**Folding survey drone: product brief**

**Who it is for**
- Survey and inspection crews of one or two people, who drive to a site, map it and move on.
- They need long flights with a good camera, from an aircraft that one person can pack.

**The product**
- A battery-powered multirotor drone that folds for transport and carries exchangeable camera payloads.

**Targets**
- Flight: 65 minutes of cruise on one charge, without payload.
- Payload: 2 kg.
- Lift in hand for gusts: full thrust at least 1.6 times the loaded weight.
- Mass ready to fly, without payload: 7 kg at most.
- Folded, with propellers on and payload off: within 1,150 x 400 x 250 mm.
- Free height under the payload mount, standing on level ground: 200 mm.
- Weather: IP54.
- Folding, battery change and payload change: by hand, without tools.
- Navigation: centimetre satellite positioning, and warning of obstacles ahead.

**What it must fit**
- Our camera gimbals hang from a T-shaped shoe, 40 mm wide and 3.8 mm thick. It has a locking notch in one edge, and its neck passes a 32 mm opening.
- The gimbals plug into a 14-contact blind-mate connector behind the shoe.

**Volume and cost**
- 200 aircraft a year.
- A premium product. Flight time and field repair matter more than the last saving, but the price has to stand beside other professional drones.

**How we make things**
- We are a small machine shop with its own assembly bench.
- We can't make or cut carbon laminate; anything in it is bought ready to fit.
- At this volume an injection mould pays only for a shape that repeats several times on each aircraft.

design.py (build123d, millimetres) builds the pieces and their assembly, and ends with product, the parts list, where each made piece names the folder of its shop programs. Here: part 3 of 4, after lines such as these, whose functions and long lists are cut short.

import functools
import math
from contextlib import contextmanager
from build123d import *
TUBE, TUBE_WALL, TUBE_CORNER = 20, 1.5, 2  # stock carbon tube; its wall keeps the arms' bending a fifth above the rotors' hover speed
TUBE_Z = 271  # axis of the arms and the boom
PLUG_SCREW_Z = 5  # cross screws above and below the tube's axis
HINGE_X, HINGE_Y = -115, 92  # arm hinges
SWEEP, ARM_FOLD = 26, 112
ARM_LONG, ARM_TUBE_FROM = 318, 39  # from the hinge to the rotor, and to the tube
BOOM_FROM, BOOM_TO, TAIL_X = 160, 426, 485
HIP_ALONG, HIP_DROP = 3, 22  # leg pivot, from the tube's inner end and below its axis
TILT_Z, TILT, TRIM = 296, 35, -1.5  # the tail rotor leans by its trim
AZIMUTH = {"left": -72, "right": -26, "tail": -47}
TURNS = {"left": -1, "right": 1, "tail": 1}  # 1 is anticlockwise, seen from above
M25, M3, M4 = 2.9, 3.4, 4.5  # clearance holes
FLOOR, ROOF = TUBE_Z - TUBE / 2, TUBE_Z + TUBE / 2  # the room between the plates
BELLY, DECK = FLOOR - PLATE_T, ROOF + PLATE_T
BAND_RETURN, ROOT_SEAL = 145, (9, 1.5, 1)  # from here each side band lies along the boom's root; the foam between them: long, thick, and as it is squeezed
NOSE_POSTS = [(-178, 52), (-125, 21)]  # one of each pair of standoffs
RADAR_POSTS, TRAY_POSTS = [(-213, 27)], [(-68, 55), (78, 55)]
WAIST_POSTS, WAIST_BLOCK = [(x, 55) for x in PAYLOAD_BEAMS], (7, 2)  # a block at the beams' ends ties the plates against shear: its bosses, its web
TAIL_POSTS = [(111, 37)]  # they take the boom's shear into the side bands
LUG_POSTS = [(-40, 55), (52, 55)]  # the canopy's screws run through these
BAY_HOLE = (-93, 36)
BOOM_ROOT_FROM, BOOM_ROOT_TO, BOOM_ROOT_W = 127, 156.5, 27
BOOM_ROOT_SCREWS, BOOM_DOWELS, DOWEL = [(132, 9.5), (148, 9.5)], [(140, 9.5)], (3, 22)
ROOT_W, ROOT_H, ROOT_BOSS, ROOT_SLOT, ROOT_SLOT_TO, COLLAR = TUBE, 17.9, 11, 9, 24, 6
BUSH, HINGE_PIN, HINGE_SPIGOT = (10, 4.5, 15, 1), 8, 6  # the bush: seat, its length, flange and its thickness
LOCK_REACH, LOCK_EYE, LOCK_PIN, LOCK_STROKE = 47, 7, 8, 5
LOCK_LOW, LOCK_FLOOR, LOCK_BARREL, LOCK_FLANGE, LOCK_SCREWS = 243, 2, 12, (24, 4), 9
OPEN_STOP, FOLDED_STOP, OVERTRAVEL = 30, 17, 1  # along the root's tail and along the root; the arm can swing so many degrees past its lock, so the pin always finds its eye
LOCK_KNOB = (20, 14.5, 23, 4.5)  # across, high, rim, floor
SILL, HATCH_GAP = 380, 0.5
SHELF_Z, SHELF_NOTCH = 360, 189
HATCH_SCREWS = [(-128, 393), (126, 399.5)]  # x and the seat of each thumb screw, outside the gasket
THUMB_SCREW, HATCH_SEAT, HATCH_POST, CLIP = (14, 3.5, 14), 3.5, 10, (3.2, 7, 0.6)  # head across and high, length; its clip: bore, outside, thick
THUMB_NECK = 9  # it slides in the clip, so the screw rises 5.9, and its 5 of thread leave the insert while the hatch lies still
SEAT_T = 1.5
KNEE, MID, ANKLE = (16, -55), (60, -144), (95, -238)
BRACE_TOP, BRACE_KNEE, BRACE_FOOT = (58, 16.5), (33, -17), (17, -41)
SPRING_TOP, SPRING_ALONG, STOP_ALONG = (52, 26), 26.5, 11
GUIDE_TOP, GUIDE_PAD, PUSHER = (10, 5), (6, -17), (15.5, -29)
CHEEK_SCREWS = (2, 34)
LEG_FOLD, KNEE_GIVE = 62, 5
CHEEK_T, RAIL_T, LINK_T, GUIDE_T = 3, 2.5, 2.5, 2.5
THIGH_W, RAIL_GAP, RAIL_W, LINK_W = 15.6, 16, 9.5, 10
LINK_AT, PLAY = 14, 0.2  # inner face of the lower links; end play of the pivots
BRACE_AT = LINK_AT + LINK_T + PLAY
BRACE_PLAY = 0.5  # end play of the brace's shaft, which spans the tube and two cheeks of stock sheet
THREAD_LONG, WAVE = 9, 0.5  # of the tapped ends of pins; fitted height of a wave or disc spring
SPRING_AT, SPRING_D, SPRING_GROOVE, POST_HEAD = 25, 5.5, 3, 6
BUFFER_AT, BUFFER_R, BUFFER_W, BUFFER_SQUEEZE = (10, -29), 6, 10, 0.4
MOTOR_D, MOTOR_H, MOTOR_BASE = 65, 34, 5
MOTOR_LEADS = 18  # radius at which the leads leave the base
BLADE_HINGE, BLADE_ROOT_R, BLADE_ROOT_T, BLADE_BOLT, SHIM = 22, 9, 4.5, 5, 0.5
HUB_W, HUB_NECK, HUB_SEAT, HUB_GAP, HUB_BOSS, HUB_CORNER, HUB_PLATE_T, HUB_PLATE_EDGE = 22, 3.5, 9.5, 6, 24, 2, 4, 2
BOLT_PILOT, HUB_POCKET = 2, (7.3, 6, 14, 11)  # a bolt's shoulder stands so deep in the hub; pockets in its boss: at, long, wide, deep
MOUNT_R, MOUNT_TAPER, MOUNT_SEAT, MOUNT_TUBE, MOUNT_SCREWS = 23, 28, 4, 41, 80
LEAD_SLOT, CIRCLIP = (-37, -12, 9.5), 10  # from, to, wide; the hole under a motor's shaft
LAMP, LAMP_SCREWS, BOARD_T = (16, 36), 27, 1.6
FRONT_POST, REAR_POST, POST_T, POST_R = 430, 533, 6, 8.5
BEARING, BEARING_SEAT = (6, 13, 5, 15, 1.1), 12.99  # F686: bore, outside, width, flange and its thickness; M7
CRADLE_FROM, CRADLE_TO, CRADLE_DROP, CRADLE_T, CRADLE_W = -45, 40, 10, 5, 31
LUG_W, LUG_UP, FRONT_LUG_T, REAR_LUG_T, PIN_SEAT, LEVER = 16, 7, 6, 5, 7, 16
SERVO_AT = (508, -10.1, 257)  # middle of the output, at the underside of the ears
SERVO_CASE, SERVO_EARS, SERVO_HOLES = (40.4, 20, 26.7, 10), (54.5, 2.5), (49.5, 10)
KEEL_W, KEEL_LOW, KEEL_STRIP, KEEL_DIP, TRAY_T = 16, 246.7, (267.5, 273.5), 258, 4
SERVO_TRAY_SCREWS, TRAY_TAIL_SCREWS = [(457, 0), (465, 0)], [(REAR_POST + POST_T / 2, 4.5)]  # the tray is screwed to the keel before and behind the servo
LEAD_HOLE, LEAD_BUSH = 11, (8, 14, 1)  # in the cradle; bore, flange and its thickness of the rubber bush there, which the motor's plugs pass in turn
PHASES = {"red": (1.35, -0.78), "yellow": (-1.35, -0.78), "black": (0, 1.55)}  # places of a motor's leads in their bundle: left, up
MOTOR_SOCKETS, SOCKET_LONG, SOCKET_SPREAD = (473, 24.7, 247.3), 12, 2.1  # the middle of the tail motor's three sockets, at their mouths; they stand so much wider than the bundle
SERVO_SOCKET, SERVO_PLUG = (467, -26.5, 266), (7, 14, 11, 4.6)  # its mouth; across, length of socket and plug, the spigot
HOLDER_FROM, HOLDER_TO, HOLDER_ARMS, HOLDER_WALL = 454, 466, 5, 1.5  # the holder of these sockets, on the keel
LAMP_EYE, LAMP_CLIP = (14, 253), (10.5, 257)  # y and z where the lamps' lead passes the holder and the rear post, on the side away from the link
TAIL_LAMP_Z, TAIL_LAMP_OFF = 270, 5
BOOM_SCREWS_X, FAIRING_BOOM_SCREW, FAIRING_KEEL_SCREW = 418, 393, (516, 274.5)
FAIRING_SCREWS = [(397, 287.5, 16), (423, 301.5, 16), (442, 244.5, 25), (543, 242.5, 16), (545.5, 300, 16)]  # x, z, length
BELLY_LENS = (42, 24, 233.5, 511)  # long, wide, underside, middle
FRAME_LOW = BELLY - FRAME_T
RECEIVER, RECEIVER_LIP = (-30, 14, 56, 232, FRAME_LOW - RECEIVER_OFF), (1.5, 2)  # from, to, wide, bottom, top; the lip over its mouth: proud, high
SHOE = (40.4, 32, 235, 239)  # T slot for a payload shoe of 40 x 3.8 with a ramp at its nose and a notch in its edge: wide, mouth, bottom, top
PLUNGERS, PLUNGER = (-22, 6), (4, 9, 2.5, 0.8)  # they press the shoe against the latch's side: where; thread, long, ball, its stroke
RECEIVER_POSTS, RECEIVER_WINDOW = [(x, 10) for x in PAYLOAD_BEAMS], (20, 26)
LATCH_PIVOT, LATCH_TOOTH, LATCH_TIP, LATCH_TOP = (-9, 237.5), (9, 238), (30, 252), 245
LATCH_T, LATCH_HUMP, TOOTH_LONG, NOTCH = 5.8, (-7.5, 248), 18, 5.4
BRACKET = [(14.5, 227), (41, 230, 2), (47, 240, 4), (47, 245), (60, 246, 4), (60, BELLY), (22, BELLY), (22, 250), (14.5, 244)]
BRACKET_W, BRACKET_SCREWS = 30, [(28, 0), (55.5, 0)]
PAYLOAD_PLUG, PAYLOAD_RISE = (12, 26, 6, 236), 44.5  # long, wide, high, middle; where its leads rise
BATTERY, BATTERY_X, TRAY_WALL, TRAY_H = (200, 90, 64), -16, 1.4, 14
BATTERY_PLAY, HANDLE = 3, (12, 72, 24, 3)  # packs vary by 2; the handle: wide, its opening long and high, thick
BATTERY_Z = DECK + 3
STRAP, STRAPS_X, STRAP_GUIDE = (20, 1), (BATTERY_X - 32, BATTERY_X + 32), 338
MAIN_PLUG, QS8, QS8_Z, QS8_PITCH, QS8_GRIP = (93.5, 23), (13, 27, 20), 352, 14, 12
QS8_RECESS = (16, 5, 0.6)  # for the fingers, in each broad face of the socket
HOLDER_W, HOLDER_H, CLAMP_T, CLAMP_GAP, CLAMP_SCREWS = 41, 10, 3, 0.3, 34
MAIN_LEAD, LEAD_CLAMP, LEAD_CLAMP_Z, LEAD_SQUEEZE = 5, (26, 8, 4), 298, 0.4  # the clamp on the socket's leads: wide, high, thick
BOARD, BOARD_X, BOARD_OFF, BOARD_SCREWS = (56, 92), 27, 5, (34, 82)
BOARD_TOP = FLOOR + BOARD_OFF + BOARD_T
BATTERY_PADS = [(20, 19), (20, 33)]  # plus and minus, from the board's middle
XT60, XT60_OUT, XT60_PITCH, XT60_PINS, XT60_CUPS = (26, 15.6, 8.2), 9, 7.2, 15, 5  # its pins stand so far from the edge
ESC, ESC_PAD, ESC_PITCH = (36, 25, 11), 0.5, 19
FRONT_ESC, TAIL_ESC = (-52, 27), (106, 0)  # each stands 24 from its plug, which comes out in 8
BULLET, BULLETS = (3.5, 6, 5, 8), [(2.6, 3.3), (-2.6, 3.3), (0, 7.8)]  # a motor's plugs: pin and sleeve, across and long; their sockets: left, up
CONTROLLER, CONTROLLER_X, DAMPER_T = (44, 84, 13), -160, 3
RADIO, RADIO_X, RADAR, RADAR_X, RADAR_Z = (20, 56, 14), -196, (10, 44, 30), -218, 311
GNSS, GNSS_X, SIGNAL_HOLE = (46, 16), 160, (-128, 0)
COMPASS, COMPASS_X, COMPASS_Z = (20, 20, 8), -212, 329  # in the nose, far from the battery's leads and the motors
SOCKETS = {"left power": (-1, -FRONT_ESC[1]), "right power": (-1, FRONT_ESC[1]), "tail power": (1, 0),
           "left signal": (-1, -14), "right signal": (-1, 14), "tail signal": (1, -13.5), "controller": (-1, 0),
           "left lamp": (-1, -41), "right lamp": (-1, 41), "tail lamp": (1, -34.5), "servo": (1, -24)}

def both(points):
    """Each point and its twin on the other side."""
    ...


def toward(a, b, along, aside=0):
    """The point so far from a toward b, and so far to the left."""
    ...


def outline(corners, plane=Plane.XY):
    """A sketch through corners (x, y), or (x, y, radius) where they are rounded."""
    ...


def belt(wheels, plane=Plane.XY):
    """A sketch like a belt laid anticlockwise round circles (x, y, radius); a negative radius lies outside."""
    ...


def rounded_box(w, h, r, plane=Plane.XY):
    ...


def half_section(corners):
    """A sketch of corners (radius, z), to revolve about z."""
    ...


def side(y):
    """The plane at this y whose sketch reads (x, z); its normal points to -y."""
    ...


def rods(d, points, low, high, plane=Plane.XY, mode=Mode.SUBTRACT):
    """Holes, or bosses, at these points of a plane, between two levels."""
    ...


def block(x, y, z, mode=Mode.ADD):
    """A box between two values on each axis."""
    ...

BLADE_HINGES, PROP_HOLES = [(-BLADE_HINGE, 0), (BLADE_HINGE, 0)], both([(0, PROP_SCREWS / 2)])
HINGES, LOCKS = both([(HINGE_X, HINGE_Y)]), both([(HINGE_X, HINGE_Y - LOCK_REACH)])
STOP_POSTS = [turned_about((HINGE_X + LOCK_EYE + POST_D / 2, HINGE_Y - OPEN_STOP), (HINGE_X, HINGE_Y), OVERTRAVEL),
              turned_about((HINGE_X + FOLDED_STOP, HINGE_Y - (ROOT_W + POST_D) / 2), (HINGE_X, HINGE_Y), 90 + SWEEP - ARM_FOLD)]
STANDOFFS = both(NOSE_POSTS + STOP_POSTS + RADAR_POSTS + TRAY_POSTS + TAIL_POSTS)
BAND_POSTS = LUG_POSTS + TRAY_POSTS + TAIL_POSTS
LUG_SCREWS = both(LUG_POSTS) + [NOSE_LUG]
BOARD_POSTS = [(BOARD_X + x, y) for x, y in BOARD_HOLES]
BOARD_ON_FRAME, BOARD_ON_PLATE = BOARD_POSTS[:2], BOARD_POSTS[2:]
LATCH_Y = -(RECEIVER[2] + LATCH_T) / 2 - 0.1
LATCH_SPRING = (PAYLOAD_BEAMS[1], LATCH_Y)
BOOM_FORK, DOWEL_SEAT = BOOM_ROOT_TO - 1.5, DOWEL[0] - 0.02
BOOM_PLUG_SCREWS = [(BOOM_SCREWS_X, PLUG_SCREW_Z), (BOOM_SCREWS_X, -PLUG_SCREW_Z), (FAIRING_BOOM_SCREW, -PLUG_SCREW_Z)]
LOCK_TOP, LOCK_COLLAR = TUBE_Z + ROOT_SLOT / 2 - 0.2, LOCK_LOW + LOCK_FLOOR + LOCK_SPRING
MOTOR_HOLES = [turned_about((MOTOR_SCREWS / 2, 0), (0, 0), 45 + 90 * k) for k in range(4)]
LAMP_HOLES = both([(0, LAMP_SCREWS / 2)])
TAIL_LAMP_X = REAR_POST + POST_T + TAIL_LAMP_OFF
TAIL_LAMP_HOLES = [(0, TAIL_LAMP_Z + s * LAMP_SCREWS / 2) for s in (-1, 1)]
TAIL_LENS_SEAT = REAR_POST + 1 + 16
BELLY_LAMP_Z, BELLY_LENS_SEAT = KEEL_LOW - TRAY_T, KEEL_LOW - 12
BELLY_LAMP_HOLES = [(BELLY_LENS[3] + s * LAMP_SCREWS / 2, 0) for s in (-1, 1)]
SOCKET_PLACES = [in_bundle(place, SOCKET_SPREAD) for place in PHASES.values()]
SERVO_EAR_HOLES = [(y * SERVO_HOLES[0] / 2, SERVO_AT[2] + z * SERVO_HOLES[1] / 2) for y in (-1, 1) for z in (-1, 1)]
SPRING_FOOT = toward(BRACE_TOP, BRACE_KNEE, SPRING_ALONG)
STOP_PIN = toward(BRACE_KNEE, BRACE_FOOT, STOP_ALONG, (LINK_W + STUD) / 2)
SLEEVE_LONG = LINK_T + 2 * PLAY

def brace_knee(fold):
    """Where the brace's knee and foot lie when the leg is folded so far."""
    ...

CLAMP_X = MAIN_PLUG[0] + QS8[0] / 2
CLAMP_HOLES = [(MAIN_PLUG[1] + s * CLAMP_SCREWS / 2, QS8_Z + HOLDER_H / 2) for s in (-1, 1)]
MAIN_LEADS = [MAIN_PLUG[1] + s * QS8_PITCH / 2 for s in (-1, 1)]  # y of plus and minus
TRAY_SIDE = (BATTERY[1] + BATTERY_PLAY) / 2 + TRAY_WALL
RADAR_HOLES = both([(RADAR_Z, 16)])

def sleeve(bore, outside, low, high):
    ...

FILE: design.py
def make_bearing_inner():
    return sleeve(BEARING[0], 8.6, BEARING[4] - BEARING[2], BEARING[4])


SPLINE, SPLINE_FROM, SPLINE_TO, HORN_TOP = 5.9, 11.6, 15.4, TAIL_X + CRADLE_TO - SERVO_AT[0]


def make_servo_case():
    """A standard waterproof servo, from the underside of its ears; the longer end lies at -x. Its case has O-rings, its output a seal, and its lead is potted."""
    (long, wide, down, up), (ears, thick), middle = SERVO_CASE, SERVO_EARS, SERVO_AT[1]
    with BuildPart() as case:
        extrude(rounded_box(long, wide, 1, Plane((middle, 0, -down))), down + up)
        extrude(rounded_box(ears, wide, 1.6, Plane((middle, 0, 0))), thick)
        rods(4.4, [(middle + y, z - SERVO_AT[2]) for y, z in SERVO_EAR_HOLES], 0, thick)
        rods(13, [(0, 0)], up, SPLINE_FROM, mode=Mode.ADD)
        rods(SPLINE + 0.2, [(0, 0)], SPLINE_FROM - 3, SPLINE_FROM)
    return case.part


def make_servo_output():
    with BuildPart() as output:
        rods(SPLINE, [(0, 0)], SPLINE_FROM - 3, SPLINE_TO, mode=Mode.ADD)
        rods(3, [(0, 0)], SPLINE_TO - 5.5, SPLINE_TO)
    return output.part


def make_servo_horn():
    """The aluminium arm that comes with the servo, on its 25-tooth spline."""
    with BuildPart() as horn:
        extrude(belt([(0, 0, 5), (LEVER, 0, 4.5)], Plane.XY.offset(HORN_TOP - LINK_T)), LINK_T)
        rods(10, [(0, 0)], SPLINE_FROM + 0.5, HORN_TOP, mode=Mode.ADD)
        rods(SPLINE, [(0, 0)], SPLINE_FROM, SPLINE_TO)
        rods(M3, [(0, 0)], SPLINE_FROM, HORN_TOP)
        rods(3, [(LEVER, 0)], SPLINE_FROM, HORN_TOP)
    return horn.part


def case(size, radius=2):
    """A bought unit's case, standing on z = 0."""
    with BuildPart() as unit:
        extrude(rounded_box(*size[:2], radius), size[2])
        chamfer(unit.edges().group_by(Axis.Z)[-1], 0.8)
    return unit.part


def make_esc():
    with BuildPart() as esc:
        add(case(ESC))
        with Locations((0, 0, ESC[2])):  # cooling fins
            with GridLocations(0, 3.4, 1, 6):
                Box(ESC[0] - 14, 1.8, 4, mode=Mode.SUBTRACT)
        rods(BULLET[0], BULLETS, ESC[0] / 2 - BULLET[1], ESC[0] / 2, Plane.YZ)
    return esc.part


def make_controller():
    with BuildPart() as controller:
        add(case(CONTROLLER, 5))
        with Locations((0, 0, CONTROLLER[2])):  # its JST-GH sockets
            with GridLocations(CONTROLLER[0] - 14, 16, 2, 5):
                Box(4.5, 11, 3, mode=Mode.SUBTRACT)
    return controller.part


def make_radio():
    with BuildPart() as radio:
        add(case(RADIO))
        rods(8, both([(0, 20)]), RADIO[2], RADIO[2] + 8, mode=Mode.ADD)
        rods(6, both([(0, 20)]), RADIO[2], RADIO[2] + 44, mode=Mode.ADD)
    return radio.part


def make_radar():
    """Its back lies on x = 0, and it looks along -x."""
    with BuildPart() as radar:
        extrude(rounded_box(*RADAR[1:], 4, Plane.YZ), -RADAR[0])
        chamfer(radar.edges().group_by(Axis.X)[0], 1.5)
        rods(3, [(y, 0) for _, y in RADAR_HOLES], -6, 0, Plane.YZ)
    return radar.part


def make_gnss():
    with BuildPart() as gnss:
        revolve(half_section([(0, 0), (GNSS[0] / 2, 0), (GNSS[0] / 2, GNSS[1], 6), (0, GNSS[1])]), Axis.Z)
    return gnss.part


def make_battery():
    with BuildPart() as battery:
        extrude(rounded_box(*BATTERY[:2], 3), BATTERY[2])
        fillet(battery.edges().group_by(Axis.Z)[-1], 2.5)
        (wide, long, high, thick), top = HANDLE, BATTERY[2]
        for more, mode in ((thick, Mode.ADD), (0, Mode.SUBTRACT)):
            extrude(outline([(-long / 2 - more, top), (long / 2 + more, top), (long / 2 + more, top + high + more, 8 + more), (-long / 2 - more, top + high + more, 8 + more)], Plane.YZ), wide / 2, both=True, mode=mode)
    return battery.part


def make_strap():
    """From the battery's underside: under the tray, up its guides, and over the pack."""
    wide, thick = STRAP
    half = [(TRAY_SIDE - 0.3, 0.3 - TRAY_WALL, 0.5), (TRAY_SIDE - 0.3, STRAP_GUIDE + 1 - BATTERY_Z, 0.5), (BATTERY[1] / 2 - 2.5, BATTERY[2] - 2.5, 2.5)]
    with BuildPart() as strap:
        for more, mode in ((thick, Mode.ADD), (0, Mode.SUBTRACT)):
            extrude(belt([(s * y, z, r + more) for s in (1, -1) for y, z, r in half[::s]], Plane.YZ), wide / 2, both=True, mode=mode)
    return strap.part


def connector(deep, wide, low, high, mode=Mode.ADD):
    """The keyed outline of a power plug, square at one end and pointed at the other."""
    d, w = deep / 2, wide / 2
    extrude(outline([(-d, -w), (d, -w), (d, w - d / 2), (d / 2, w), (-d / 2, w), (-d, w - d / 2)], Plane.XY.offset(low)), high - low, mode=mode)


def make_main_socket():
    with BuildPart() as plug:
        connector(*QS8[:2], 0, QS8[2])
        connector(QS8[0] - 2, QS8[1] - 2, QS8[2] - 10, QS8[2], Mode.SUBTRACT)
        with Locations(*[(s * QS8[0] / 2, 0, HOLDER_H / 2) for s in (-1, 1)]):
            Box(2 * QS8_RECESS[2], *QS8_RECESS[:2], mode=Mode.SUBTRACT)
    return plug.part


def make_main_plug():
    with BuildPart() as plug:
        connector(*QS8[:2], QS8[2], QS8[2] + QS8_GRIP)
        connector(QS8[0] - 2, QS8[1] - 2, QS8[2] - 10, QS8[2])
    return plug.part


def make_xt60():
    """A right-angle socket with its plug in it, lying on z = 0 with the board's edge at x = 0. The two are drawn as one, and only the socket is soldered."""
    long, wide, high = XT60
    with BuildPart() as pair:
        block((XT60_OUT - long, XT60_OUT), (-wide / 2, wide / 2), (0, high))
        chamfer(pair.edges().filter_by(Axis.X).group_by(Axis.Y)[-1], 2)
        block((0.5, 1), (-wide, wide), (high - 0.4, high), Mode.SUBTRACT)
        rods(4.6, [(s * XT60_PITCH / 2, high / 2) for s in (-1, 1)], XT60_OUT, XT60_OUT + XT60_CUPS, Plane.YZ, Mode.ADD)  # sleeved solder cups
    return pair.part


def make_payload_plug():
    long, wide, high, _ = PAYLOAD_PLUG
    with BuildPart() as plug:
        block((0, long), (-wide / 2, wide / 2), (-high / 2, high / 2))
        rods(1.4, [(3.5 * k, z) for k in range(-3, 4) for z in (-1.2, 1.2)], 0, 2, Plane.YZ)
    return plug.part


# ---------------------------------------------------------------- where each copy goes, in the order of assembly

PLACES, BODIES, STEPS = {}, {"frame": []}, [[]]
JOINS, JOINTS, STOPS, LOOPS, SPRINGS, DRIVES, BENDS = [], [], [], [], [], [], []
OVER, ALONG_X = Rot(180, 0, 0), Rot(0, 90, 0)  # turn a piece's z to -z, +x


def point(place, x=0, y=0, z=0):
    return [round(v, 3) for v in (place * Pos(x, y, z)).position]


def heading(place, way=(0, 0, 1)):
    return [round(v, 5) + 0.0 for v in (place * Pos(*way)).position - place.position]


def copy(piece, body, place):
    PLACES.setdefault(piece, []).append(place)
    BODIES.setdefault(body, []).append(name := f"{piece}-{len(PLACES[piece])}")
    return name


def put(piece, body, *places, way=(0, 0, 1), travel=35):
    """Copies of a piece, each brought in along its own "way"; gives their names."""
    names, steps = [copy(piece, body, place) for place in places], {}
    for name, place in zip(names, places):
        steps.setdefault(tuple(heading(place, way)), []).append(name)
    STEPS[-1] += [{"put": some, "from": list(start), "travel": travel} for start, some in steps.items()]
    return names if len(names) > 1 else names[0]


def unit(parts, place, way=(0, 0, 1), travel=35):
    """The parts (piece, body) of one bought unit."""
    names = [copy(piece, body, place) for piece, body in parts]
    STEPS[-1].append({"put": names, "from": heading(place, way), "travel": travel})
    return names


@contextmanager
def group(name, way, travel):
    """What is built aside, and then brought in from that way."""
    STEPS.append([])
    yield
    steps = STEPS.pop()
    STEPS[-1] += [{"group": name, "steps": steps}, {"put": ["@" + name], "from": list(way), "travel": travel}]


def screws(size, body, *places):
    """Every screw that goes into metal takes medium threadlocker."""
    return put(f"Screw {size}", body, *places, travel=float(size.split("x")[1]) + 6)


def joint(name, on, moves, place, kind="hinge", **more):
    JOINTS.append({"name": name, "type": kind, "on": on, "moves": moves, "at": point(place), "axis": heading(place), **more})


def stop(name, at, *between):
    STOPS.append({"joint": name, "at": at, "between": list(between)})


def join(how, one, *others):
    JOINS.extend([one, other, how] for other in others)


def melt_in(piece, inserts):
    join("press", piece, *inserts)  # knurled inserts are melted in with an iron


def facing(frame, s, at, z):
    """On side s of a leg, z from its middle, pointing away from it."""
    return frame * Pos(*at, s * z) * (OVER if s < 0 else Pos())


def flat(frame, s, z, thick):
    return frame * Pos(0, 0, z if s > 0 else -z - thick)


def capped(body, place, size="M3x6", washer="Large washer", thick=0.8):
    put(washer, body, place, travel=8)
    screws(size, body, place * Pos(0, 0, thick))

def fit_leg(name, carrier, tube_end, hand=1):
    """A leg under the tube whose inner end lies at tube_end. Knob and spring are on its right (hand = 1) or left, looking outward."""
    hip = tube_end * Pos(HIP_ALONG, 0, -HIP_DROP) * Rot(90, 0, 0)
    thigh, shin, brace, link = (f"{name} {part}" for part in ("thigh", "shin", "brace", "link"))
    rail_face, cheek_face, brace_face = RAIL_GAP / 2 + RAIL_T, TUBE / 2 + CHEEK_T, BRACE_AT + LINK_T

    def rail(s):
        plate = put("Rail", shin, flat(hip, s, RAIL_GAP / 2, RAIL_T), way=(0, 0, s))
        if s < 0:
            put("Knee pin", shin, hip * Pos(*KNEE))
            pins.extend(put("Cross pin", shin, hip * Pos(*PUSHER), hip * Pos(*ANKLE)))
            put("Spool", shin, hip * Pos(*MID))
        screws("M3x8", shin, *[facing(hip, s, at, rail_face) for at in (PUSHER, MID, ANKLE)])
        capped(shin, facing(hip, s, KNEE, rail_face), "M3x8", "Knee washer", 1)
        return plate

    def cheek(s):
        plate = put("Cheek", carrier, flat(hip, s, TUBE / 2, CHEEK_T), way=(0, 0, s))
        screws("M3x8", carrier, *[facing(hip, s, (x, HIP_DROP + y * PLUG_SCREW_Z), cheek_face) for x in CHEEK_SCREWS for y in (-1, 1)])
        return plate

    cheeks, pins, links = {-1: cheek(-1)}, [], {}
    with group(f"{name} leg", heading(hip), 60):
        first_rail = rail(-1)
        with group(thigh, heading(hip), 40):
            block_copy = put("Thigh", thigh, hip)
            buffer = put("Buffer", thigh, hip * Pos(0, 0, -BUFFER_W / 2))
        put("Foot", shin, hip)
        rail(1)
        put("Hip pin", carrier, hip)
        brakes = put("Hip ring", thigh, *[facing(hip, s, (0, 0), THIGH_W / 2) for s in (-1, 1)])
        discs = put("Hip disc spring", carrier, *[facing(hip, s, (0, 0), TUBE / 2 - WAVE) for s in (-1, 1)])
        put("Link shaft", link, hip * Pos(*BRACE_FOOT), travel=45)
        rings = put("Link ring", thigh, *[facing(hip, s, BRACE_FOOT, THIGH_W / 2) for s in (-1, 1)])
    cheeks[1] = cheek(1)
    post = put("Long spring post", carrier, facing(hip, hand, SPRING_TOP, cheek_face))
    put("Brace shaft", brace, hip * Pos(*BRACE_TOP), travel=50)
    for s in (-1, 1):
        capped(carrier, facing(hip, s, (0, 0), cheek_face), "M3x8", "Washer", 0.5)
        with group(f"{name} guide {s}", heading(hip, (0, 0, s)), 20):
            put("Leg guide", carrier, flat(hip, s, cheek_face, GUIDE_T))
            put("Guide pad", carrier, facing(hip, s, GUIDE_PAD, cheek_face - 5), way=(0, 0, -1))
            screws("M3x6", carrier, facing(hip, s, GUIDE_PAD, cheek_face + GUIDE_T))
        screws("M3x6", carrier, facing(hip, s, GUIDE_TOP, cheek_face + GUIDE_T))
        put("Brace ring", brace, facing(hip, s, BRACE_TOP, cheek_face + BRACE_PLAY / 2))
        with group(f"{name} brace {s}", heading(hip, (0, 0, s)), 30):
            upper = put("Brace", brace, flat(hip, s, BRACE_AT, LINK_T))
            catch = put("Stop pin", brace, facing(hip, s, STOP_PIN, brace_face))
            links[s] = put("Brace link", link, flat(hip, s, LINK_AT, LINK_T), way=(0, 0, -s))
            put("Link sleeve", brace, facing(hip, s, BRACE_KNEE, BRACE_AT), way=(0, 0, -1))
            join("press", catch, upper)
            if s == hand:
                put("Brace knob", brace, facing(hip, s, BRACE_KNEE, brace_face))
                screws("M3x12", brace, facing(hip, s, BRACE_KNEE, brace_face + 6.5))
                join("press", put("Short spring post", brace, facing(hip, s, SPRING_FOOT, brace_face)), upper)
            else:
                capped(brace, facing(hip, s, BRACE_KNEE, brace_face))
                join("press", fold_stop := put("Fold stop", brace, facing(hip, s, SPRING_FOOT, BRACE_AT), way=(0, 0, -1)), upper)
        capped(brace, facing(hip, s, BRACE_TOP, brace_face))
        capped(link, facing(hip, s, BRACE_FOOT, LINK_AT + LINK_T), washer="Washer", thick=0.5)
    ends = [toward(SPRING_TOP, SPRING_FOOT, -SPRING_GROOVE / 2), toward(SPRING_FOOT, SPRING_TOP, -SPRING_GROOVE / 2)]
    along = Plane((*ends[0], hand * SPRING_AT), x_dir=(0, 0, hand), z_dir=Vector(*ends[1]) - Vector(*ends[0])).location
    spring = put("Brace spring", carrier, hip * along, way=(1, 0, 0))
    SPRINGS.append({"copy": spring, "from": [carrier, point(hip, *ends[0], hand * SPRING_AT)], "to": [brace, point(hip, *ends[1], hand * SPRING_AT)]})
    join("press", post, cheeks[hand])
    join("glue", buffer, block_copy)
    BENDS.append([buffer, pins[0]])
    # The hip's friction, 210 N mm, keeps the leg folded. Near dead centre the hip stands still, so the spring snaps the brace home against no drag.
    joint(f"{name} brace", thigh, link, hip * Pos(*BRACE_FOOT) * OVER, range=[0, LINK_SWING], lifted=True, holds_by=[discs[1], brakes[1]])
    joint(f"{name} leg", carrier, thigh, hip)
    joint(f"{name} brace top", carrier, brace, hip * Pos(*BRACE_TOP))
    joint(f"{name} knee", thigh, shin, hip * Pos(*KNEE), range=[0, KNEE_GIVE], holds_by="load")
    LOOPS.append({"between": [brace, link], "at": point(hip, *BRACE_KNEE), "axis": heading(hip)})
    stop(f"{name} brace", 0, links[1], catch)
    stop(f"{name} brace", LINK_SWING, links[-hand], fold_stop)
    for at in (0, KNEE_GIVE):
        stop(f"{name} knee", at, first_rail, rings[0])


def link_swing():
    """How far the lower link turns on the thigh until the leg is folded."""
    knee, foot = brace_knee(LEG_FOLD)
    slope = lambda a, b: math.degrees(math.atan2(b[1] - a[1], b[0] - a[0]))
    return round(slope(BRACE_FOOT, BRACE_KNEE) - slope(foot, knee) + LEG_FOLD, 1)


LINK_SWING = link_swing()
HUB_STOP = (HUB_BOSS / 2 - HUB_CORNER - BLADE_HINGE, HUB_W / 2 - HUB_CORNER)
BLADE_FOLD = round(math.degrees(math.atan2(HUB_STOP[1], HUB_STOP[0]) - math.asin((BLADE_ROOT_R + HUB_CORNER) / math.hypot(*HUB_STOP))), 1)
HUBS = {}


def fit_motor(name, carrier, seat, under):
    """The motor on its seat, screwed through a plate of this thickness."""
    x, y, _ = heading(seat, (1, 0, 0))
    spun = seat * Rot(0, 0, AZIMUTH[name] - math.degrees(math.atan2(y, x)))
    base, windings, bell = copy("Motor base", carrier, seat), copy("Motor windings", carrier, seat), copy("Motor bell", f"{name} rotor", spun)
    STEPS[-1].append({"put": [base, windings, bell], "from": heading(seat), "travel": 50})
    screws("M3x10", carrier, *[seat * Pos(x, y, -under) * OVER for x, y in MOTOR_HOLES])
    joint(f"{name} rotor", carrier, f"{name} rotor", seat if TURNS[name] > 0 else seat * OVER)
    DRIVES.append({"joint": f"{name} rotor", "by": [base, bell], "rated": 0.85, "peak": 1.38, "speed": 27000})  # 0.0367 N m an ampere, 24 and 38 A; 4,500 rpm on 21 V
    HUBS[name] = spun * Pos(0, 0, MOTOR_H)


def fit_propeller(name):
    top, rotor = HUBS[name], f"{name} rotor"
    hinges = [top * Rot(0, 0, turn) * Pos(BLADE_HINGE, 0, HUB_SEAT) for turn in (0, 180)]
    piece = "Anticlockwise blade" if TURNS[name] > 0 else "Clockwise blade"
    with group(f"{name} propeller", heading(top), 30):
        hub = put("Hub", rotor, top)
        put("Blade washer", rotor, *hinges)
        blades = [put(piece, f"{name} blade {k + 1}", at * Pos(0, 0, SHIM + BLADE_ROOT_T / 2)) for k, at in enumerate(hinges)]
        shims = put("Blade washer", rotor, *[at * Pos(0, 0, SHIM + BLADE_ROOT_T) for at in hinges])
        put("Blade wave spring", rotor, *[at * Pos(0, 0, HUB_GAP - WAVE) for at in hinges])
        put("Hub plate", rotor, top * Pos(0, 0, HUB_SEAT + HUB_GAP))
        put("Blade bolt", rotor, *[at * Pos(0, 0, -BOLT_PILOT) for at in hinges])
    put("Propeller screw", rotor, *[top * Pos(x, y, HUB_SEAT + HUB_GAP + HUB_PLATE_T) for x, y in PROP_HOLES])
    for k, at in enumerate(hinges):
        joint(f"{name} blade {k + 1}", rotor, f"{name} blade {k + 1}", at, range=[-BLADE_FOLD, BLADE_FOLD], holds_by=[shims[k], blades[k]])
        for end in (-BLADE_FOLD, BLADE_FOLD):
            stop(f"{name} blade {k + 1}", end, blades[k], hub)


SIDES = {"left": -1, "right": 1}
ARMS = {name: Pos(HINGE_X, s * HINGE_Y, TUBE_Z) * Rot(0, 0, s * (90 + SWEEP)) for name, s in SIDES.items()}
PARKED = {name: TURNS[name] * ((SIDES.get(name, 0) * (85 + SWEEP) - AZIMUTH[name] + 90) % 180 - 90) for name in TURNS}  # propellers along their tubes


def fit_arm(name, stop_posts):
    s, arm, hinge = SIDES[name], f"{name} arm", ARMS[name]
    tube_end, motor = hinge * Pos(ARM_TUBE_FROM, 0, 0), hinge * Pos(ARM_LONG, 0, 0)
    with group(arm, (0, 0, 1), 60):
        root = put(f"Arm root {name}", arm, hinge)
        join("press", root, *put("Hinge bush", arm, hinge * Pos(0, 0, ROOT_H / 2), hinge * Pos(0, 0, -ROOT_H / 2) * OVER))
        join("glue", root, put("Arm liner", arm, hinge * Pos(ROOT_SLOT_TO, 0, 0) * ALONG_X, travel=70))
        tube_copy = put("Arm tube", arm, tube_end, way=(1, 0, 0), travel=55)
        with group(f"{name} mount", heading(motor, (1, 0, 0)), 70):
            mount = put("Motor mount", arm, motor)
            join("glue", mount, put("Arm liner", arm, motor * Pos(LEAD_SLOT[0] + 8, 0, 0) * Rot(0, -90, 0), travel=65))
        join("glue", tube_copy, root, mount)
        screws("M3x5", arm, *[motor * Rot(90 * v, 0, 0) * Pos(-MOUNT_SCREWS, z * PLUG_SCREW_Z, TUBE / 2) for v in (-1, 1) for z in (-1, 1)])
        fit_motor(name, arm, motor * Pos(0, 0, MOUNT_SEAT), MOUNT_SEAT)
        put("Lamp board", arm, motor * OVER)
        put("Front lens", arm, motor, way=(0, 0, -1))
        screws("M2.5x12", arm, *[motor * Pos(x, y, MOUNT_SEAT - 0.5 - 12) * OVER for x, y in LAMP_HOLES])
        fit_leg(name, arm, tube_end, -s)
    after = {f"{name} lock": LOCK_STROKE, f"{name} rotor": PARKED[name], "tail rotor": PARKED["tail"]}
    # Open, the lock holds the arm. Folded, it lies against its stop and the transport case keeps it there.
    joint(f"{name} fold", "frame", arm, hinge * (OVER if s > 0 else Pos()), range=[-OVERTRAVEL, ARM_FOLD], after=after, lifted=True)
    stop(f"{name} fold", -OVERTRAVEL, root, stop_posts[0])
    stop(f"{name} fold", ARM_FOLD, root, stop_posts[1])


def fit_lock(name):
    lock, at = f"{name} lock", Pos(HINGE_X, SIDES[name] * (HINGE_Y - LOCK_REACH), 0)
    barrel = put("Lock barrel", "frame", at)
    screws("M3x5", "frame", *[at * Pos(x * LOCK_SCREWS, 0, BELLY) * OVER for x in (-1, 1)])
    spring = put("Lock spring", "frame", at * Pos(0, 0, LOCK_LOW + LOCK_FLOOR))
    pin = put("Lock pin", lock, at, travel=45)
    bottom = at * Pos(0, 0, LOCK_LOW - LOCK_KNOB[3])
    knob = put("Lock knob", lock, bottom, way=(0, 0, -1))
    screws("M3x8", lock, bottom * Pos(0, 0, 2) * OVER)
    joint(lock, "frame", lock, bottom * OVER, "slide", range=[0, LOCK_STROKE])
    SPRINGS.append({"copy": spring, "from": ["frame", point(at, z=LOCK_LOW + LOCK_FLOOR)], "to": [lock, point(at, z=LOCK_COLLAR)]})
    stop(lock, 0, knob, barrel)
    stop(lock, LOCK_STROKE, pin, barrel)


AXIS = Pos(TAIL_X, 0, TILT_Z) * Rot(TRIM, 0, 0)
SERVO = Plane(SERVO_AT, x_dir=(0, -1, 0), z_dir=(1, 0, 0)).location
HORN = SERVO * Rot(0, 0, TRIM)
TAIL_LAMP = Plane((TAIL_LAMP_X, 0, TAIL_LAMP_Z), x_dir=(0, -1, 0), z_dir=(1, 0, 0)).location
BELLY_LAMP = Plane((BELLY_LENS[3], 0, BELLY_LAMP_Z), x_dir=(0, -1, 0), z_dir=(0, 0, -1)).location


def fit_tail():
    tube_end, lever_x = Pos(BOOM_FROM, 0, TUBE_Z), TAIL_X + CRADLE_TO
    lever, horn_end = AXIS * Pos(CRADLE_TO, -LEVER, 0) * ALONG_X, HORN * Pos(LEVER, 0, HORN_TOP)
    root = put("Boom root", "frame", Pos(0, 0, TUBE_Z))
    join("glue", root, put("Boom liner", "frame", Pos(BOOM_FORK, 0, TUBE_Z) * ALONG_X, travel=60))
    boom = put("Boom", "frame", tube_end, way=(1, 0, 0), travel=55)
    with group("keel", (1, 0, 0), 70):
        keel = put("Keel", "frame", Pos())
        mouth = Pos(FRONT_POST + POST_T, 0, TUBE_Z)
        join("glue", keel, liner := put("Boom liner", "frame", mouth * Rot(0, -90, 0), travel=60))
    join("glue", boom, root, keel)
    screws("M3x5", "frame", *[Pos(x, 0, TUBE_Z + z) * Rot(90 * v, 0, 0) * Pos(0, 0, TUBE / 2) for v in (-1, 1) for x, z in BOOM_PLUG_SCREWS[:2]])
    holder = put("Plug holder", "frame", Pos())
    screws("M3x6", "frame", *on(SERVO_TRAY_SCREWS[:1], KEEL_DIP + HOLDER_WALL))
    # The boom's loom is drawn in from the tail: its bullets pass in turn, and the thin leads' contacts get their housings afterwards. Only then is the seal poured.
    mouths, servo_mouth = [Pos(MOTOR_SOCKETS[0], *place) * ALONG_X for place in SOCKET_PLACES], Pos(*SERVO_SOCKET) * ALONG_X
    sockets = put("Motor socket", "frame", *mouths, way=(0, 0, -1), travel=SOCKET_LONG + 1)
    join("glue", holder, *sockets, put("Servo socket", "frame", servo_mouth, way=(0, 0, -1), travel=10))
    STEPS[-1].append({"put": [potting := copy("Lead potting", "frame", mouth)], "in_place": "poured"})
    join("glue", liner, potting)
    with group("cradle", (0, 0, 1), 50):
        cradle = put("Cradle", "cradle", AXIS)
        join("press", cradle, put("Lead bush", "cradle", AXIS * Pos(-MOTOR_LEADS - 2, 0, -CRADLE_DROP - CRADLE_T), way=(0, 0, -1), travel=12))
    # Both pins are pressed through the posts' empty seats into the bare cradle, with a spacer bar between its lugs: the 2 kN bend nothing.
    ends = (("Front tilt pin", TAIL_X + CRADLE_FROM, FRONT_POST, -90), ("Rear tilt pin", lever_x, REAR_POST + POST_T, 90))
    for piece, lug, _, turn in ends:
        join("press", put(piece, "cradle", Pos(lug, 0, TILT_Z) * Rot(0, turn, 0)), cradle)
    for _, _, post, turn in ends:
        seat = Pos(post, 0, TILT_Z) * Rot(0, turn, 0)
        join("press", unit([("Bearing outer ring", "frame"), ("Bearing inner ring", "cradle")], seat, travel=15)[0], keel)
        capped("cradle", seat * Pos(0, 0, BEARING[4]), washer="Washer", thick=0.5)
    fit_motor("tail", "cradle", AXIS * Pos(0, 0, -CRADLE_DROP), CRADLE_T)
    for socket_copy, place in zip(sockets, mouths):
        join("press", socket_copy, put("Motor plug", "frame", place, travel=BULLET[1] + 1))
    with group("servo", (0, 0, -1), 70):
        put("Servo tray", "frame", Pos())
        case_copy, output = unit([("Servo case", "frame"), ("Servo output", "horn")], SERVO, travel=45)
        for y, z in SERVO_EAR_HOLES:
            capped("frame", Pos(SERVO_AT[0] + SERVO_EARS[1], y, z) * ALONG_X, "M3x8", "Washer", 0.5)
        with group("horn", (1, 0, 0), 20):
            put("Servo horn", "horn", HORN)
            put("Tilt link", "tilt link", Plane(point(horn_end, z=PLAY), x_dir=lever.position - horn_end.position, z_dir=(1, 0, 0)).location)
            put("Tilt sleeve", "horn", horn_end)
            screws("M3x12", "horn", horn_end * Pos(0, 0, SLEEVE_LONG + 1))
            put("Lock nut", "horn", horn_end * Pos(0, 0, -LINK_T) * OVER, travel=12)
        screws("M3x6", "horn", SERVO * Pos(0, 0, HORN_TOP))
    screws("M3x10", "frame", *on(SERVO_TRAY_SCREWS + both(TRAY_TAIL_SCREWS), KEEL_LOW - TRAY_T, OVER))
    put("Servo plug", "frame", servo_mouth, travel=BULLET[1] + 1)
    join("glue", keel, put("Lead clip", "frame", Plane((REAR_POST + POST_T / 2, KEEL_W / 2, LAMP_CLIP[1]), x_dir=(0, 0, 1), z_dir=(0, 1, 0)).location))
    put("Tilt sleeve", "cradle", lever)
    screws("M3x8", "cradle", lever * Pos(0, 0, SLEEVE_LONG + 1))
    joint("tail tilt", "frame", "cradle", AXIS * ALONG_X, range=[-TILT - TRIM, TILT - TRIM])
    joint("servo", "frame", "horn", SERVO)
    joint("tilt link", "horn", "tilt link", horn_end)
    LOOPS.append({"between": ["tilt link", "cradle"], "at": point(lever), "axis": [1, 0, 0]})
    DRIVES.append({"joint": "tail tilt", "by": [case_copy, output], "rated": 1.05, "peak": 3.2, "speed": 460})  # a third of the stall torque in steady use; the link is 1:1
    with group("left fairing", (0, -1, 0), 50):
        put("Fairing left", "frame", Pos())
    with group("right fairing", (0, 1, 0), 50):
        half = put("Fairing right", "frame", Pos())
        melt_in(half, put("Insert M2.5", "frame", *[Pos(x, 0, z) * Rot(90, 0, 0) for x, z, _ in FAIRING_SCREWS]))
    for x, z, long in FAIRING_SCREWS:
        screws(f"M2.5x{long}", "frame", Pos(x, 4 - long, z) * Rot(90, 0, 0))
    for size, (x, z), seat in (("M3x8", (FAIRING_BOOM_SCREW, TUBE_Z - PLUG_SCREW_Z), 13), ("M3x30", FAIRING_KEEL_SCREW, 31)):
        screws(size, "frame", *[Pos(x, 0, z) * Rot(90 * v, 0, 0) * Pos(0, 0, seat) for v in (-1, 1)])
    put("Lamp spacer", "frame", *[Pos(REAR_POST + POST_T, y, z) * ALONG_X for y, z in TAIL_LAMP_HOLES])
    put("Lamp board", "frame", TAIL_LAMP)
    put("Tail lens", "frame", Pos(), way=(1, 0, 0))
    screws("M2.5x16", "frame", *[Pos(TAIL_LENS_SEAT, y, z) * ALONG_X for y, z in TAIL_LAMP_HOLES])
    put("Lamp board", "frame", BELLY_LAMP)
    put("Belly lens", "frame", Pos(), way=(0, 0, -1))
    screws("M2.5x12", "frame", *on(BELLY_LAMP_HOLES, BELLY_LENS_SEAT, OVER))
    fit_leg("rear", "frame", tube_end)
    return root


def on(points, z, turn=Pos()):
    return [Pos(x, y, z) * turn for x, y in points]


def fit_payload_mount(plate):
    latch = side(LATCH_Y + LATCH_T / 2).location
    pivot, top = Pos(LATCH_PIVOT[0], -RECEIVER[2] / 2, LATCH_PIVOT[1]) * Rot(90, 0, 0), RECEIVER[4]
    screws("M3x10", "frame", Pos(*LATCH_SPRING, FLOOR))  # its tip guides the latch's spring
    spring = put("Latch spring", "frame", Pos(*LATCH_SPRING, LATCH_TOP), way=(0, 0, -1))
    with group("payload mount", (0, 0, -1), 40):
        receiver = put("Receiver", "frame", Pos())
        put("Ball plunger", "frame", *[Pos(at, SHOE[0] / 2 - 0.1, (SHOE[2] + SHOE[3]) / 2) * Rot(-90, 0, 0) for at in PLUNGERS], travel=15)
        put("Spacer 10", "frame", *on(both(RECEIVER_POSTS), top))
        with group("latch", (0, -1, 0), 30):
            lever = put("Latch", "latch", latch)
            join("press", tooth := put("Latch tooth", "latch", latch * Pos(*LATCH_TOOTH, LATCH_T - TOOTH_LONG), way=(0, 0, -1)), lever)
        put("Latch bolt", "frame", pivot)
    screws("M3x20", "frame", *on(both(RECEIVER_POSTS), SHOE[3] + 2, OVER))
    with group("payload bracket", (0, 0, -1), 40):
        bracket = put("Payload bracket", "frame", Pos())
        melt_in(bracket, put("Insert M3", "frame", *on(BRACKET_SCREWS, BELLY)))
        join("glue", bracket, put("Payload connector", "frame", Pos(BRACKET[0][0], 0, PAYLOAD_PLUG[3]), way=(-1, 0, 0)))
    screws("M3x6", "frame", *on(BRACKET_SCREWS, FLOOR))
    reach, rise = LATCH_TIP[0] - LATCH_PIVOT[0], LATCH_TIP[1] - LATCH_PIVOT[1]
    swing = round(math.degrees(math.asin((BELLY - LATCH_PIVOT[1]) / math.hypot(reach, rise)) - math.atan2(rise, reach)), 1)
    joint("payload latch", "frame", "latch", pivot, range=[0, swing])
    SPRINGS.append({"copy": spring, "from": ["frame", [*LATCH_SPRING, FRAME_LOW]], "to": ["latch", [*LATCH_SPRING, LATCH_TOP]]})
    stop("payload latch", 0, tooth, receiver)
    stop("payload latch", swing, lever, plate)


def edge_socket(name):
    """On the distribution board's edge, with x pointing out."""
    end, y = SOCKETS[name]
    return Pos(BOARD_X + end * BOARD[0] / 2, y, BOARD_TOP) * Rot(0, 0, 90 - 90 * end)


ESCS = {"left": (FRONT_ESC[0], -FRONT_ESC[1]), "right": FRONT_ESC, "tail": TAIL_ESC}


def esc_place(name):
    """With x pointing out of the face that has the motor's sockets."""
    return Pos(*ESCS[name], FLOOR + ESC_PAD) * Rot(0, 0, 90 - 90 * SOCKETS[f"{name} power"][0])


def lay_out():
    floor = put("Lower plate", "frame", Pos(0, 0, BELLY))
    posts = dict(zip(STANDOFFS, put("Standoff 20", "frame", *on(STANDOFFS, FLOOR))))
    screws("M3x6", "frame", *on(STANDOFFS, BELLY, OVER))
    join("glue", floor, put("Payload frame", "frame", Pos(0, 0, FRAME_LOW), way=(0, 0, -1)))
    blocks = dict(zip(SIDES, put("Waist block", "frame", *on(both(WAIST_POSTS[:1]), FLOOR))))
    screws("M3x12", "frame", *on(both(WAIST_POSTS), FRAME_LOW, OVER))
    put("Hinge stud", "frame", *on(HINGES, TUBE_Z))
    for place in on(HINGES, BELLY, OVER):
        capped("frame", place, "M4x8", "Washer M4")
    for name in SIDES:
        fit_lock(name)
    fit_payload_mount(floor)
    screws("M3x20", "frame", *on(BOARD_ON_FRAME, FRAME_LOW, OVER))
    screws("M3x12", "frame", *on(BOARD_ON_PLATE, BELLY, OVER))
    put("Spacer 5", "frame", *on(BOARD_POSTS, FLOOR))
    with group("distribution board", (0, 0, 1), 30):
        board = put("Power board", "frame", Pos(BOARD_X, 0, BOARD_TOP - BOARD_T))
        join("solder", board, *put("XT60 connector", "frame", *[edge_socket(f"{name} power") for name in ESCS]))
    put("Lock nut", "frame", *on(BOARD_POSTS, BOARD_TOP))
    escs = {}
    for name, at in ESCS.items():
        heat_pad, escs[name] = put("Thermal pad", "frame", Pos(*at, FLOOR)), put("Speed controller", "frame", esc_place(name))
        join("glue", heat_pad, floor, escs[name])
    posts |= zip(LUG_SCREWS, put("Spacer 20", "frame", *on(LUG_SCREWS, FLOOR)))
    with group("nose band", (0, 0, 1), 35):
        nose_band = put("Nose band", "frame", Pos())
        join("snap", nose_band, *put("Grommet", "frame", *[Plane((x, y, TUBE_Z), z_dir=(-1, math.copysign(1, y), 0)).location for x, y in both([BAY_HOLE])], travel=10))
    join("glue", floor, nose_band)  # the bands' glue also fills their butts, and sealant closes each grommet round its leads
    for name, s in SIDES.items():
        with group(f"{name} band", (0, 0, 1), 35):
            band = put(f"Side band {name}", "frame", Pos())
            seal = put("Root seal", "frame", Pos(BAND_RETURN + 1 + ROOT_SEAL[0] / 2, s * (BOOM_ROOT_W / 2 + ROOT_SEAL[2]), TUBE_Z) * Rot(90 * s, 0, 0))
        join("glue", band, seal, floor, blocks[name], *[posts[x, s * y] for x, y in BAND_POSTS])
    with group("tail", (1, 0, 0), 60):
        boom_root = fit_tail()
    screws("M3x8", "frame", *on(both(BOOM_ROOT_SCREWS), BELLY, OVER))
    for name, s in SIDES.items():
        fit_arm(name, [posts[x, s * y] for x, y in STOP_POSTS])
    for name, esc in escs.items():
        join("press", esc, *[put("Motor plug", "frame", esc_place(name) * Pos(ESC[0] / 2, *at) * ALONG_X, travel=BULLET[1] + 1) for at in BULLETS])
    with group("upper plate", (0, 0, 1), 30):
        deck = put("Upper plate", "frame", Pos(0, 0, ROOF))
        join("snap", deck, put("Grommet", "frame", Pos(*SIGNAL_HOLE, DECK)), put("Edge trim", "frame", Pos(0, 0, ROOF), travel=10))
    join("press", boom_root, *put("Dowel", "frame", *on(both(BOOM_DOWELS), TUBE_Z - DOWEL[1] / 2)))
    for place in on(HINGES, DECK):
        capped("frame", place, "M4x8", "Washer M4")
    screws("M3x6", "frame", *on(both(NOSE_POSTS + STOP_POSTS + WAIST_POSTS) + [(x, -y) for x, y in TAIL_POSTS], DECK))
    join("glue", deck, put("Deck seal", "frame", Pos(0, 0, DECK)))
    screws("M3x8", "frame", *on(both(BOOM_ROOT_SCREWS), DECK))
    for piece, x, feet in (("Flight controller", CONTROLLER_X, both([(-12, 32), (12, 32)])), ("Radio", RADIO_X, both([(0, 18)]))):
        dampers = put("Damper", "frame", *on([(x + dx, y) for dx, y in feet], DECK))
        join("glue", deck, *dampers)
        join("glue", put(piece, "frame", Pos(x, 0, DECK + DAMPER_T)), *dampers)
    with group("radar", (0, 0, 1), 60):
        join("glue", put("Radar bracket", "frame", Pos()), put("Compass", "frame", Pos(COMPASS_X, 0, COMPASS_Z)))
        put("Radar", "frame", Pos(RADAR_X, 0, RADAR_Z), way=(-1, 0, 0))
        screws("M3x8", "frame", *[Pos(RADAR_X + 2.5, y, z) * ALONG_X for z, y in RADAR_HOLES])
    with group("tray", (0, 0, 1), 35):
        tray = put("Battery tray", "frame", Pos())
        grip = Plane.YZ.location * Pos(MAIN_PLUG[1], LEAD_CLAMP_Z, MAIN_PLUG[0])
        melt_in(tray, put("Insert M3", "frame", grip, *[Pos(CLAMP_X - CLAMP_GAP, y, z) * ALONG_X for y, z in CLAMP_HOLES]))
        put("Main socket", "frame", Pos(*MAIN_PLUG, QS8_Z), way=(1, 0, 0))
        put("Socket clamp", "frame", Plane.YZ.location * Pos(MAIN_PLUG[1], QS8_Z + HOLDER_H / 2, CLAMP_X))
        put("Lead clamp", "frame", grip)
        screws("M3x8", "frame", grip * Pos(0, 0, LEAD_CLAMP[2]), *[Pos(CLAMP_X + CLAMP_T, y, z) * ALONG_X for y, z in CLAMP_HOLES])
    screws("M3x10", "frame", *on(both(RADAR_POSTS + TRAY_POSTS) + TAIL_POSTS, DECK + 2.5))
    battery = put("Battery", "frame", Pos(BATTERY_X, 0, BATTERY_Z), travel=70)
    for x in STRAPS_X:
        strap = copy("Battery strap", "frame", Pos(x, 0, BATTERY_Z))
        STEPS[-1].append({"put": [strap], "in_place": "threaded"})
        join("tie", strap, battery, tray)  # drawn tight through a buckle and shut by hook and loop
    with group("canopy", (0, 0, 1), 140):
        right = put("Canopy right", "frame", Pos())
        with group("shelf", (0, -1, 0), 90):
            shelf = put("Shelf", "frame", Pos())
            join("glue", shelf, put("RTK receiver", "frame", Pos(GNSS_X, 0, SHELF_Z + SEAT_T)))
            strips = [put("Tail strip", "frame", Pos(), way=(1, 0, 0), travel=60)]
        strips.append(put("Nose strip", "frame", Pos(), way=(0, -1, 0)))
        with group("rim", (0, -1, 0), 90):
            rim = put("Hatch rim", "frame", Pos())
            melt_in(rim, put("Insert M4", "frame", *[Pos(x, 0, z - THUMB_NECK) for x, z in HATCH_SCREWS]))
            join("glue", rim, put("Gasket", "frame", Pos(0, 0, SILL)))
        nose = put("Nose lug", "frame", Pos(), way=(0, -1, 0))
        left = put("Canopy left", "frame", Pos(), way=(0, -1, 0), travel=90)
        lugs = put("Canopy lug", "frame", *[Pos(x, y, DECK) * Rot(0, 0, 0 if y > 0 else 180) for x, y in both(LUG_POSTS)], way=(0, -1, 0), travel=20)
        for lug, insert in zip(lugs + [nose], put("Insert M3", "frame", *on(LUG_SCREWS, DECK, OVER))):
            melt_in(lug, [insert])
        join("glue", left, nose, rim, shelf, *strips, *lugs[::2])
        join("glue", right, nose, rim, shelf, *strips, *lugs[1::2])
    screws("M3x30", "frame", *on(LUG_SCREWS, BELLY, OVER))
    put("Main plug", "frame", Pos(*MAIN_PLUG, QS8_Z))
    with group("hatch", (0, 0, 1), 40):
        put("Hatch", "frame", Pos())
        for x, z in HATCH_SCREWS:
            screw = put("Hatch screw", "frame", Pos(x, 0, z), travel=20)
            join("snap", screw, put("Hatch clip", "frame", Pos(x, 0, z - HATCH_SEAT + 0.8 - CLIP[2]), way=(0, 0, -1), travel=10))
    for name in HUBS:
        fit_propeller(name)


# ---------------------------------------------------------------- harness

BESIDE = (2.45, 1.9)  # of a thin lead that runs with them
TAIL_THIN = {"servo": (2.2, (-2.6, 1.9)), "tail lamp": (1.6, (0, -3.4))}  # diameter of the two in the boom, and their place in its seal


def run(body, corners, radius, aside=(0, 0), frame=Pos()):
    """Points and directions along straight runs with round bends, so far to the left of the corners and above them."""
    points = [Vector(*c) for c in corners]
    ways = [(b - a).normalized() for a, b in zip(points, points[1:])]
    left = Vector(0, 0, 1).cross(ways[0]).normalized() if abs(ways[0].Z) < 0.99 else Vector(0, 1, 0)
    off = left * aside[0] + ways[0].cross(left) * aside[1]
    marks = [(points[0] + off, ways[0])]
    for corner, before, after in zip(points[1:], ways, ways[1:]):
        turn = before.get_angle(after)
        reach = radius * math.tan(math.radians(turn / 2))
        marks.append((corner - before * reach + off, before))
        off = off.rotate(Axis((0, 0, 0), before.cross(after)), turn)
        marks.append((corner + after * reach + off, after))
    marks.append((points[-1] + off, ways[-1]))
    marks = [m for k, m in enumerate(marks) if k in (0, len(marks) - 1) or min((m[0] - marks[j][0]).length for j in (k - 1, -1)) > 1]
    return [[body, point(frame, *at), heading(frame, tuple(way))] for at, way in marks]


def cable(d, colour, *runs):
    """A thin lead of several cores is drawn as one."""
    return {"d": d, "finish": f"{colour} rubber", "through": [mark for part in runs for mark in part]}


def from_socket(name, out=0, aside=0, up=2.2):
    return point(edge_socket(name), out, aside, up)

def controller_leads(name):
    """From the distribution board to a speed controller: plus and minus, which bow outward as their plug is pulled, and the signal with its return."""
    place, face, gap = esc_place(name), -ESC[0] / 2, abs(ESCS[name][0] - BOARD_X) - BOARD[0] / 2
    cups, high = XT60_OUT + XT60_CUPS - gap, BOARD_TOP - FLOOR - ESC_PAD
    for colour, s in (("red", 1), ("black", -1)):
        a, b = (s * XT60_PITCH / 2, high + XT60[2] / 2), (s * ESC_PITCH / 2, ESC[2] - 3)
        yield cable(3.2, colour, run("frame", [(cups, *a), (cups + 4.5, *a), (face - 4.5, *b), (face, *b)], 10, frame=place))
    y = point(place.inverse(), *from_socket(f"{name} signal"))[1]
    yield cable(1.6, "white", run("frame", [(-gap - 1, y, high + 2.2), (5 - gap, y, high + 2.2), (14 - gap, y, 3), (face - 5, 0, 3), (face, 0, 3)], 6, frame=place))


def from_plug(name, k):
    """Where a phase leaves its plug on the speed controller."""
    return [["frame", point(esc_place(name), ESC[0] / 2 + BULLET[3], *BULLETS[k]), heading(esc_place(name), (1, 0, 0))]]


def arm_leads(name):
    """Three phases and the lamp's pair: through the bay's wall, round the hinge's stud, and along the tube. Folding slackens them."""
    s, arm, (x, y), face = SIDES[name], f"{name} arm", BAY_HOLE, FRONT_ESC[0] - ESC[0] / 2
    flip = lambda corners: [(x, s * y, z) for x, y, z in corners]
    behind = HINGE_X + HINGE_PIN + 0.6
    bay = [(x + y - FRONT_ESC[1], FRONT_ESC[1], TUBE_Z - 1), (x - 4, y + 4, TUBE_Z), (x - 4, 66, TUBE_Z), (behind, 75, TUBE_Z), (behind, HINGE_Y + 2, TUBE_Z), (behind - 2, HINGE_Y + 6, TUBE_Z)]
    tube_run, motor = [(ROOT_SLOT_TO, 0, 0)], ARM_LONG - MOTOR_LEADS
    for k, (colour, aside) in enumerate(PHASES.items()):
        yield cable(2.6, colour, from_plug(name, k), run("frame", flip([(face, FRONT_ESC[1], TUBE_Z - 1), *bay]), 11, aside)[2:],
                    run(arm, [*tube_run, (motor - 5, 0, 0), (motor + 0.5, 0, MOUNT_SEAT + 1.5)], 11, aside, ARMS[name]))
    start, beside = from_socket(f"{name} lamp", -1), (-s * BESIDE[0], BESIDE[1])
    over, plug = FLOOR + ESC_PAD + ESC[2] + 2, (ARM_LONG - LAMP[0] / 2 + 1, 0, -BOARD_T - 1)
    inside = run("frame", flip(bay), 11, beside)[1:]
    yield cable(1.6, "grey", run("frame", [start, (-12, start[1], start[2]), (-26, start[1], over), (-56, s * 31, over), (face - 6, s * 31, over)], 8), inside,
                run(arm, [(ROOT_SLOT_TO, *beside), (ARM_LONG - 27, *beside), (ARM_LONG - 21, beside[0] * 1.4, plug[2] - 0.4), (ARM_LONG - 13, 0, plug[2]), plug], 5, frame=ARMS[name]))


def tail_leads():
    """The boom's loom: three phases and the servo's lead, which end in sockets behind the seal, and the lamps' pair. The motor's own leads make a loop, 85 long, that follows the tilt."""
    face, post, over, hole = TAIL_ESC[0] + ESC[0] / 2, FRONT_POST + POST_T, FLOOR + ESC_PAD + ESC[2] + 1.8, -MOTOR_LEADS - 2
    (mouth, out, low), bend, loop = MOTOR_SOCKETS, 9.5, 10
    plug, high, aft = mouth + BULLET[3], low + 2 * loop, [1, 0, 0]
    for k, (colour, (left, up)) in enumerate(PHASES.items()):
        down = run("frame", [(BOOM_FORK - 2, 0, TUBE_Z), (post + bend, 0, TUBE_Z), (post + bend, out, TUBE_Z), (post + bend, out, low)], bend, (left, up))[:-1]
        yield cable(2.6, colour, from_plug("tail", k), down, [["frame", [mouth - SOCKET_LONG, *SOCKET_PLACES[k]], aft]])
        half = (1 + SOCKET_SPREAD) / 2
        yield cable(2.6, colour, [["frame", [plug, *SOCKET_PLACES[k]], aft], ["frame", [plug + loop + half * left, out + half * up, low + loop - (half - 1) * left], [0, 0, 1]]],
                    run("frame", [(plug, out, high), (TAIL_X + hole, out, high), (TAIL_X + hole, 12, high)], bend, (-up, left)),
                    run("cradle", [(hole - up, left, -CRADLE_DROP - CRADLE_T - LEAD_BUSH[2]), (hole - up, left, 1.5 - CRADLE_DROP)], 0, frame=AXIS))

    def through_boom(name, lane, *corners):
        """From the power board over the tail's speed controller, and on along the boom."""
        start, d = from_socket(name, -1), TAIL_THIN[name][0]
        return run("frame", [start, (start[0] + 10, *start[1:]), (start[0] + 26, start[1], over + 1), (face - 14, lane, over), (face + 10, lane, over), *corners], 3.2 * d)

    (d, (y, up)), (mouth, out, high) = TAIL_THIN["servo"], SERVO_SOCKET
    yield cable(d, "orange", through_boom("servo", y, (face + 16, y, TUBE_Z + up), (post + 8, y, TUBE_Z + up), (post + 8, out, high), (mouth - SERVO_PLUG[1], out, high)))
    foot, turn, low = SERVO_AT[0] - SERVO_CASE[2] + 3, SERVO_AT[0] - 9, high - 16
    yield cable(d, "orange", run("frame", [(mouth + SERVO_PLUG[2], out, high), (turn, out, high), (turn, out - 1, low), (foot, out - 1, low), (foot, -SERVO_CASE[0] / 2, low)], 3.2 * d))
    # The lamps' pair drops under the phases, passes the holder's eye and runs under the servo tray to the belly lamp; from its plug a second pair goes up through the clip to the tail lamp.
    (d, (y, up)), (eye, high), x, low = TAIL_THIN["tail lamp"], LAMP_EYE, BELLY_LENS[3], BELLY_LAMP_Z - BOARD_T - 0.8
    beside, edge, lamp, clip = (-3.6, TUBE_Z - 0.5), LAMP[0] / 2 - 1, TAIL_LAMP_X + BOARD_T + 1, (REAR_POST + POST_T / 2, LAMP_CLIP[0])
    yield cable(d, "grey", through_boom("tail lamp", -5.1, (BOOM_FORK - 6, *beside), (BOOM_FROM + 80, *beside), (BOOM_FROM + 90, beside[0], TUBE_Z + up), (BOOM_FROM + 100, y, TUBE_Z + up), (post + 6, y, TUBE_Z + up),
                                        (post + 13, eye, high + 9), (post + 18, eye, high), (HOLDER_TO + 5.5, eye, high), (HOLDER_TO + 7, eye, low), (x, eye, low), (x, edge, low)))
    yield cable(d, "grey", run("frame", [(x + 2, edge, low), (x + 2, eye, low), (*clip, low), (*clip, TAIL_LAMP_Z - 6), (lamp, 17, TAIL_LAMP_Z), (lamp, edge, TAIL_LAMP_Z)], 3.2 * d))


def battery_leads():
    """The battery's own leads loop over to its plug, with slack to pull it; the socket's go down through their clamp and the trimmed window to the board."""
    x, top, lid = MAIN_PLUG[0], QS8_Z + QS8[2] + QS8_GRIP, BATTERY_Z + BATTERY[2]
    for colour, at, (pad_x, pad_y) in zip(("red", "black"), MAIN_LEADS, BATTERY_PADS):
        yield cable(MAIN_LEAD, colour, run("frame", [(x - 32, at, lid), (x - 32, at, top + 15), (x, at, top + 15), (x, at, top)], 3 * MAIN_LEAD))
        yield cable(MAIN_LEAD, colour, run("frame", [(x, at, QS8_Z), (x, at, BOARD_TOP + 2.6), (BOARD_X + pad_x, pad_y, BOARD_TOP + 2.6)], 3 * MAIN_LEAD))
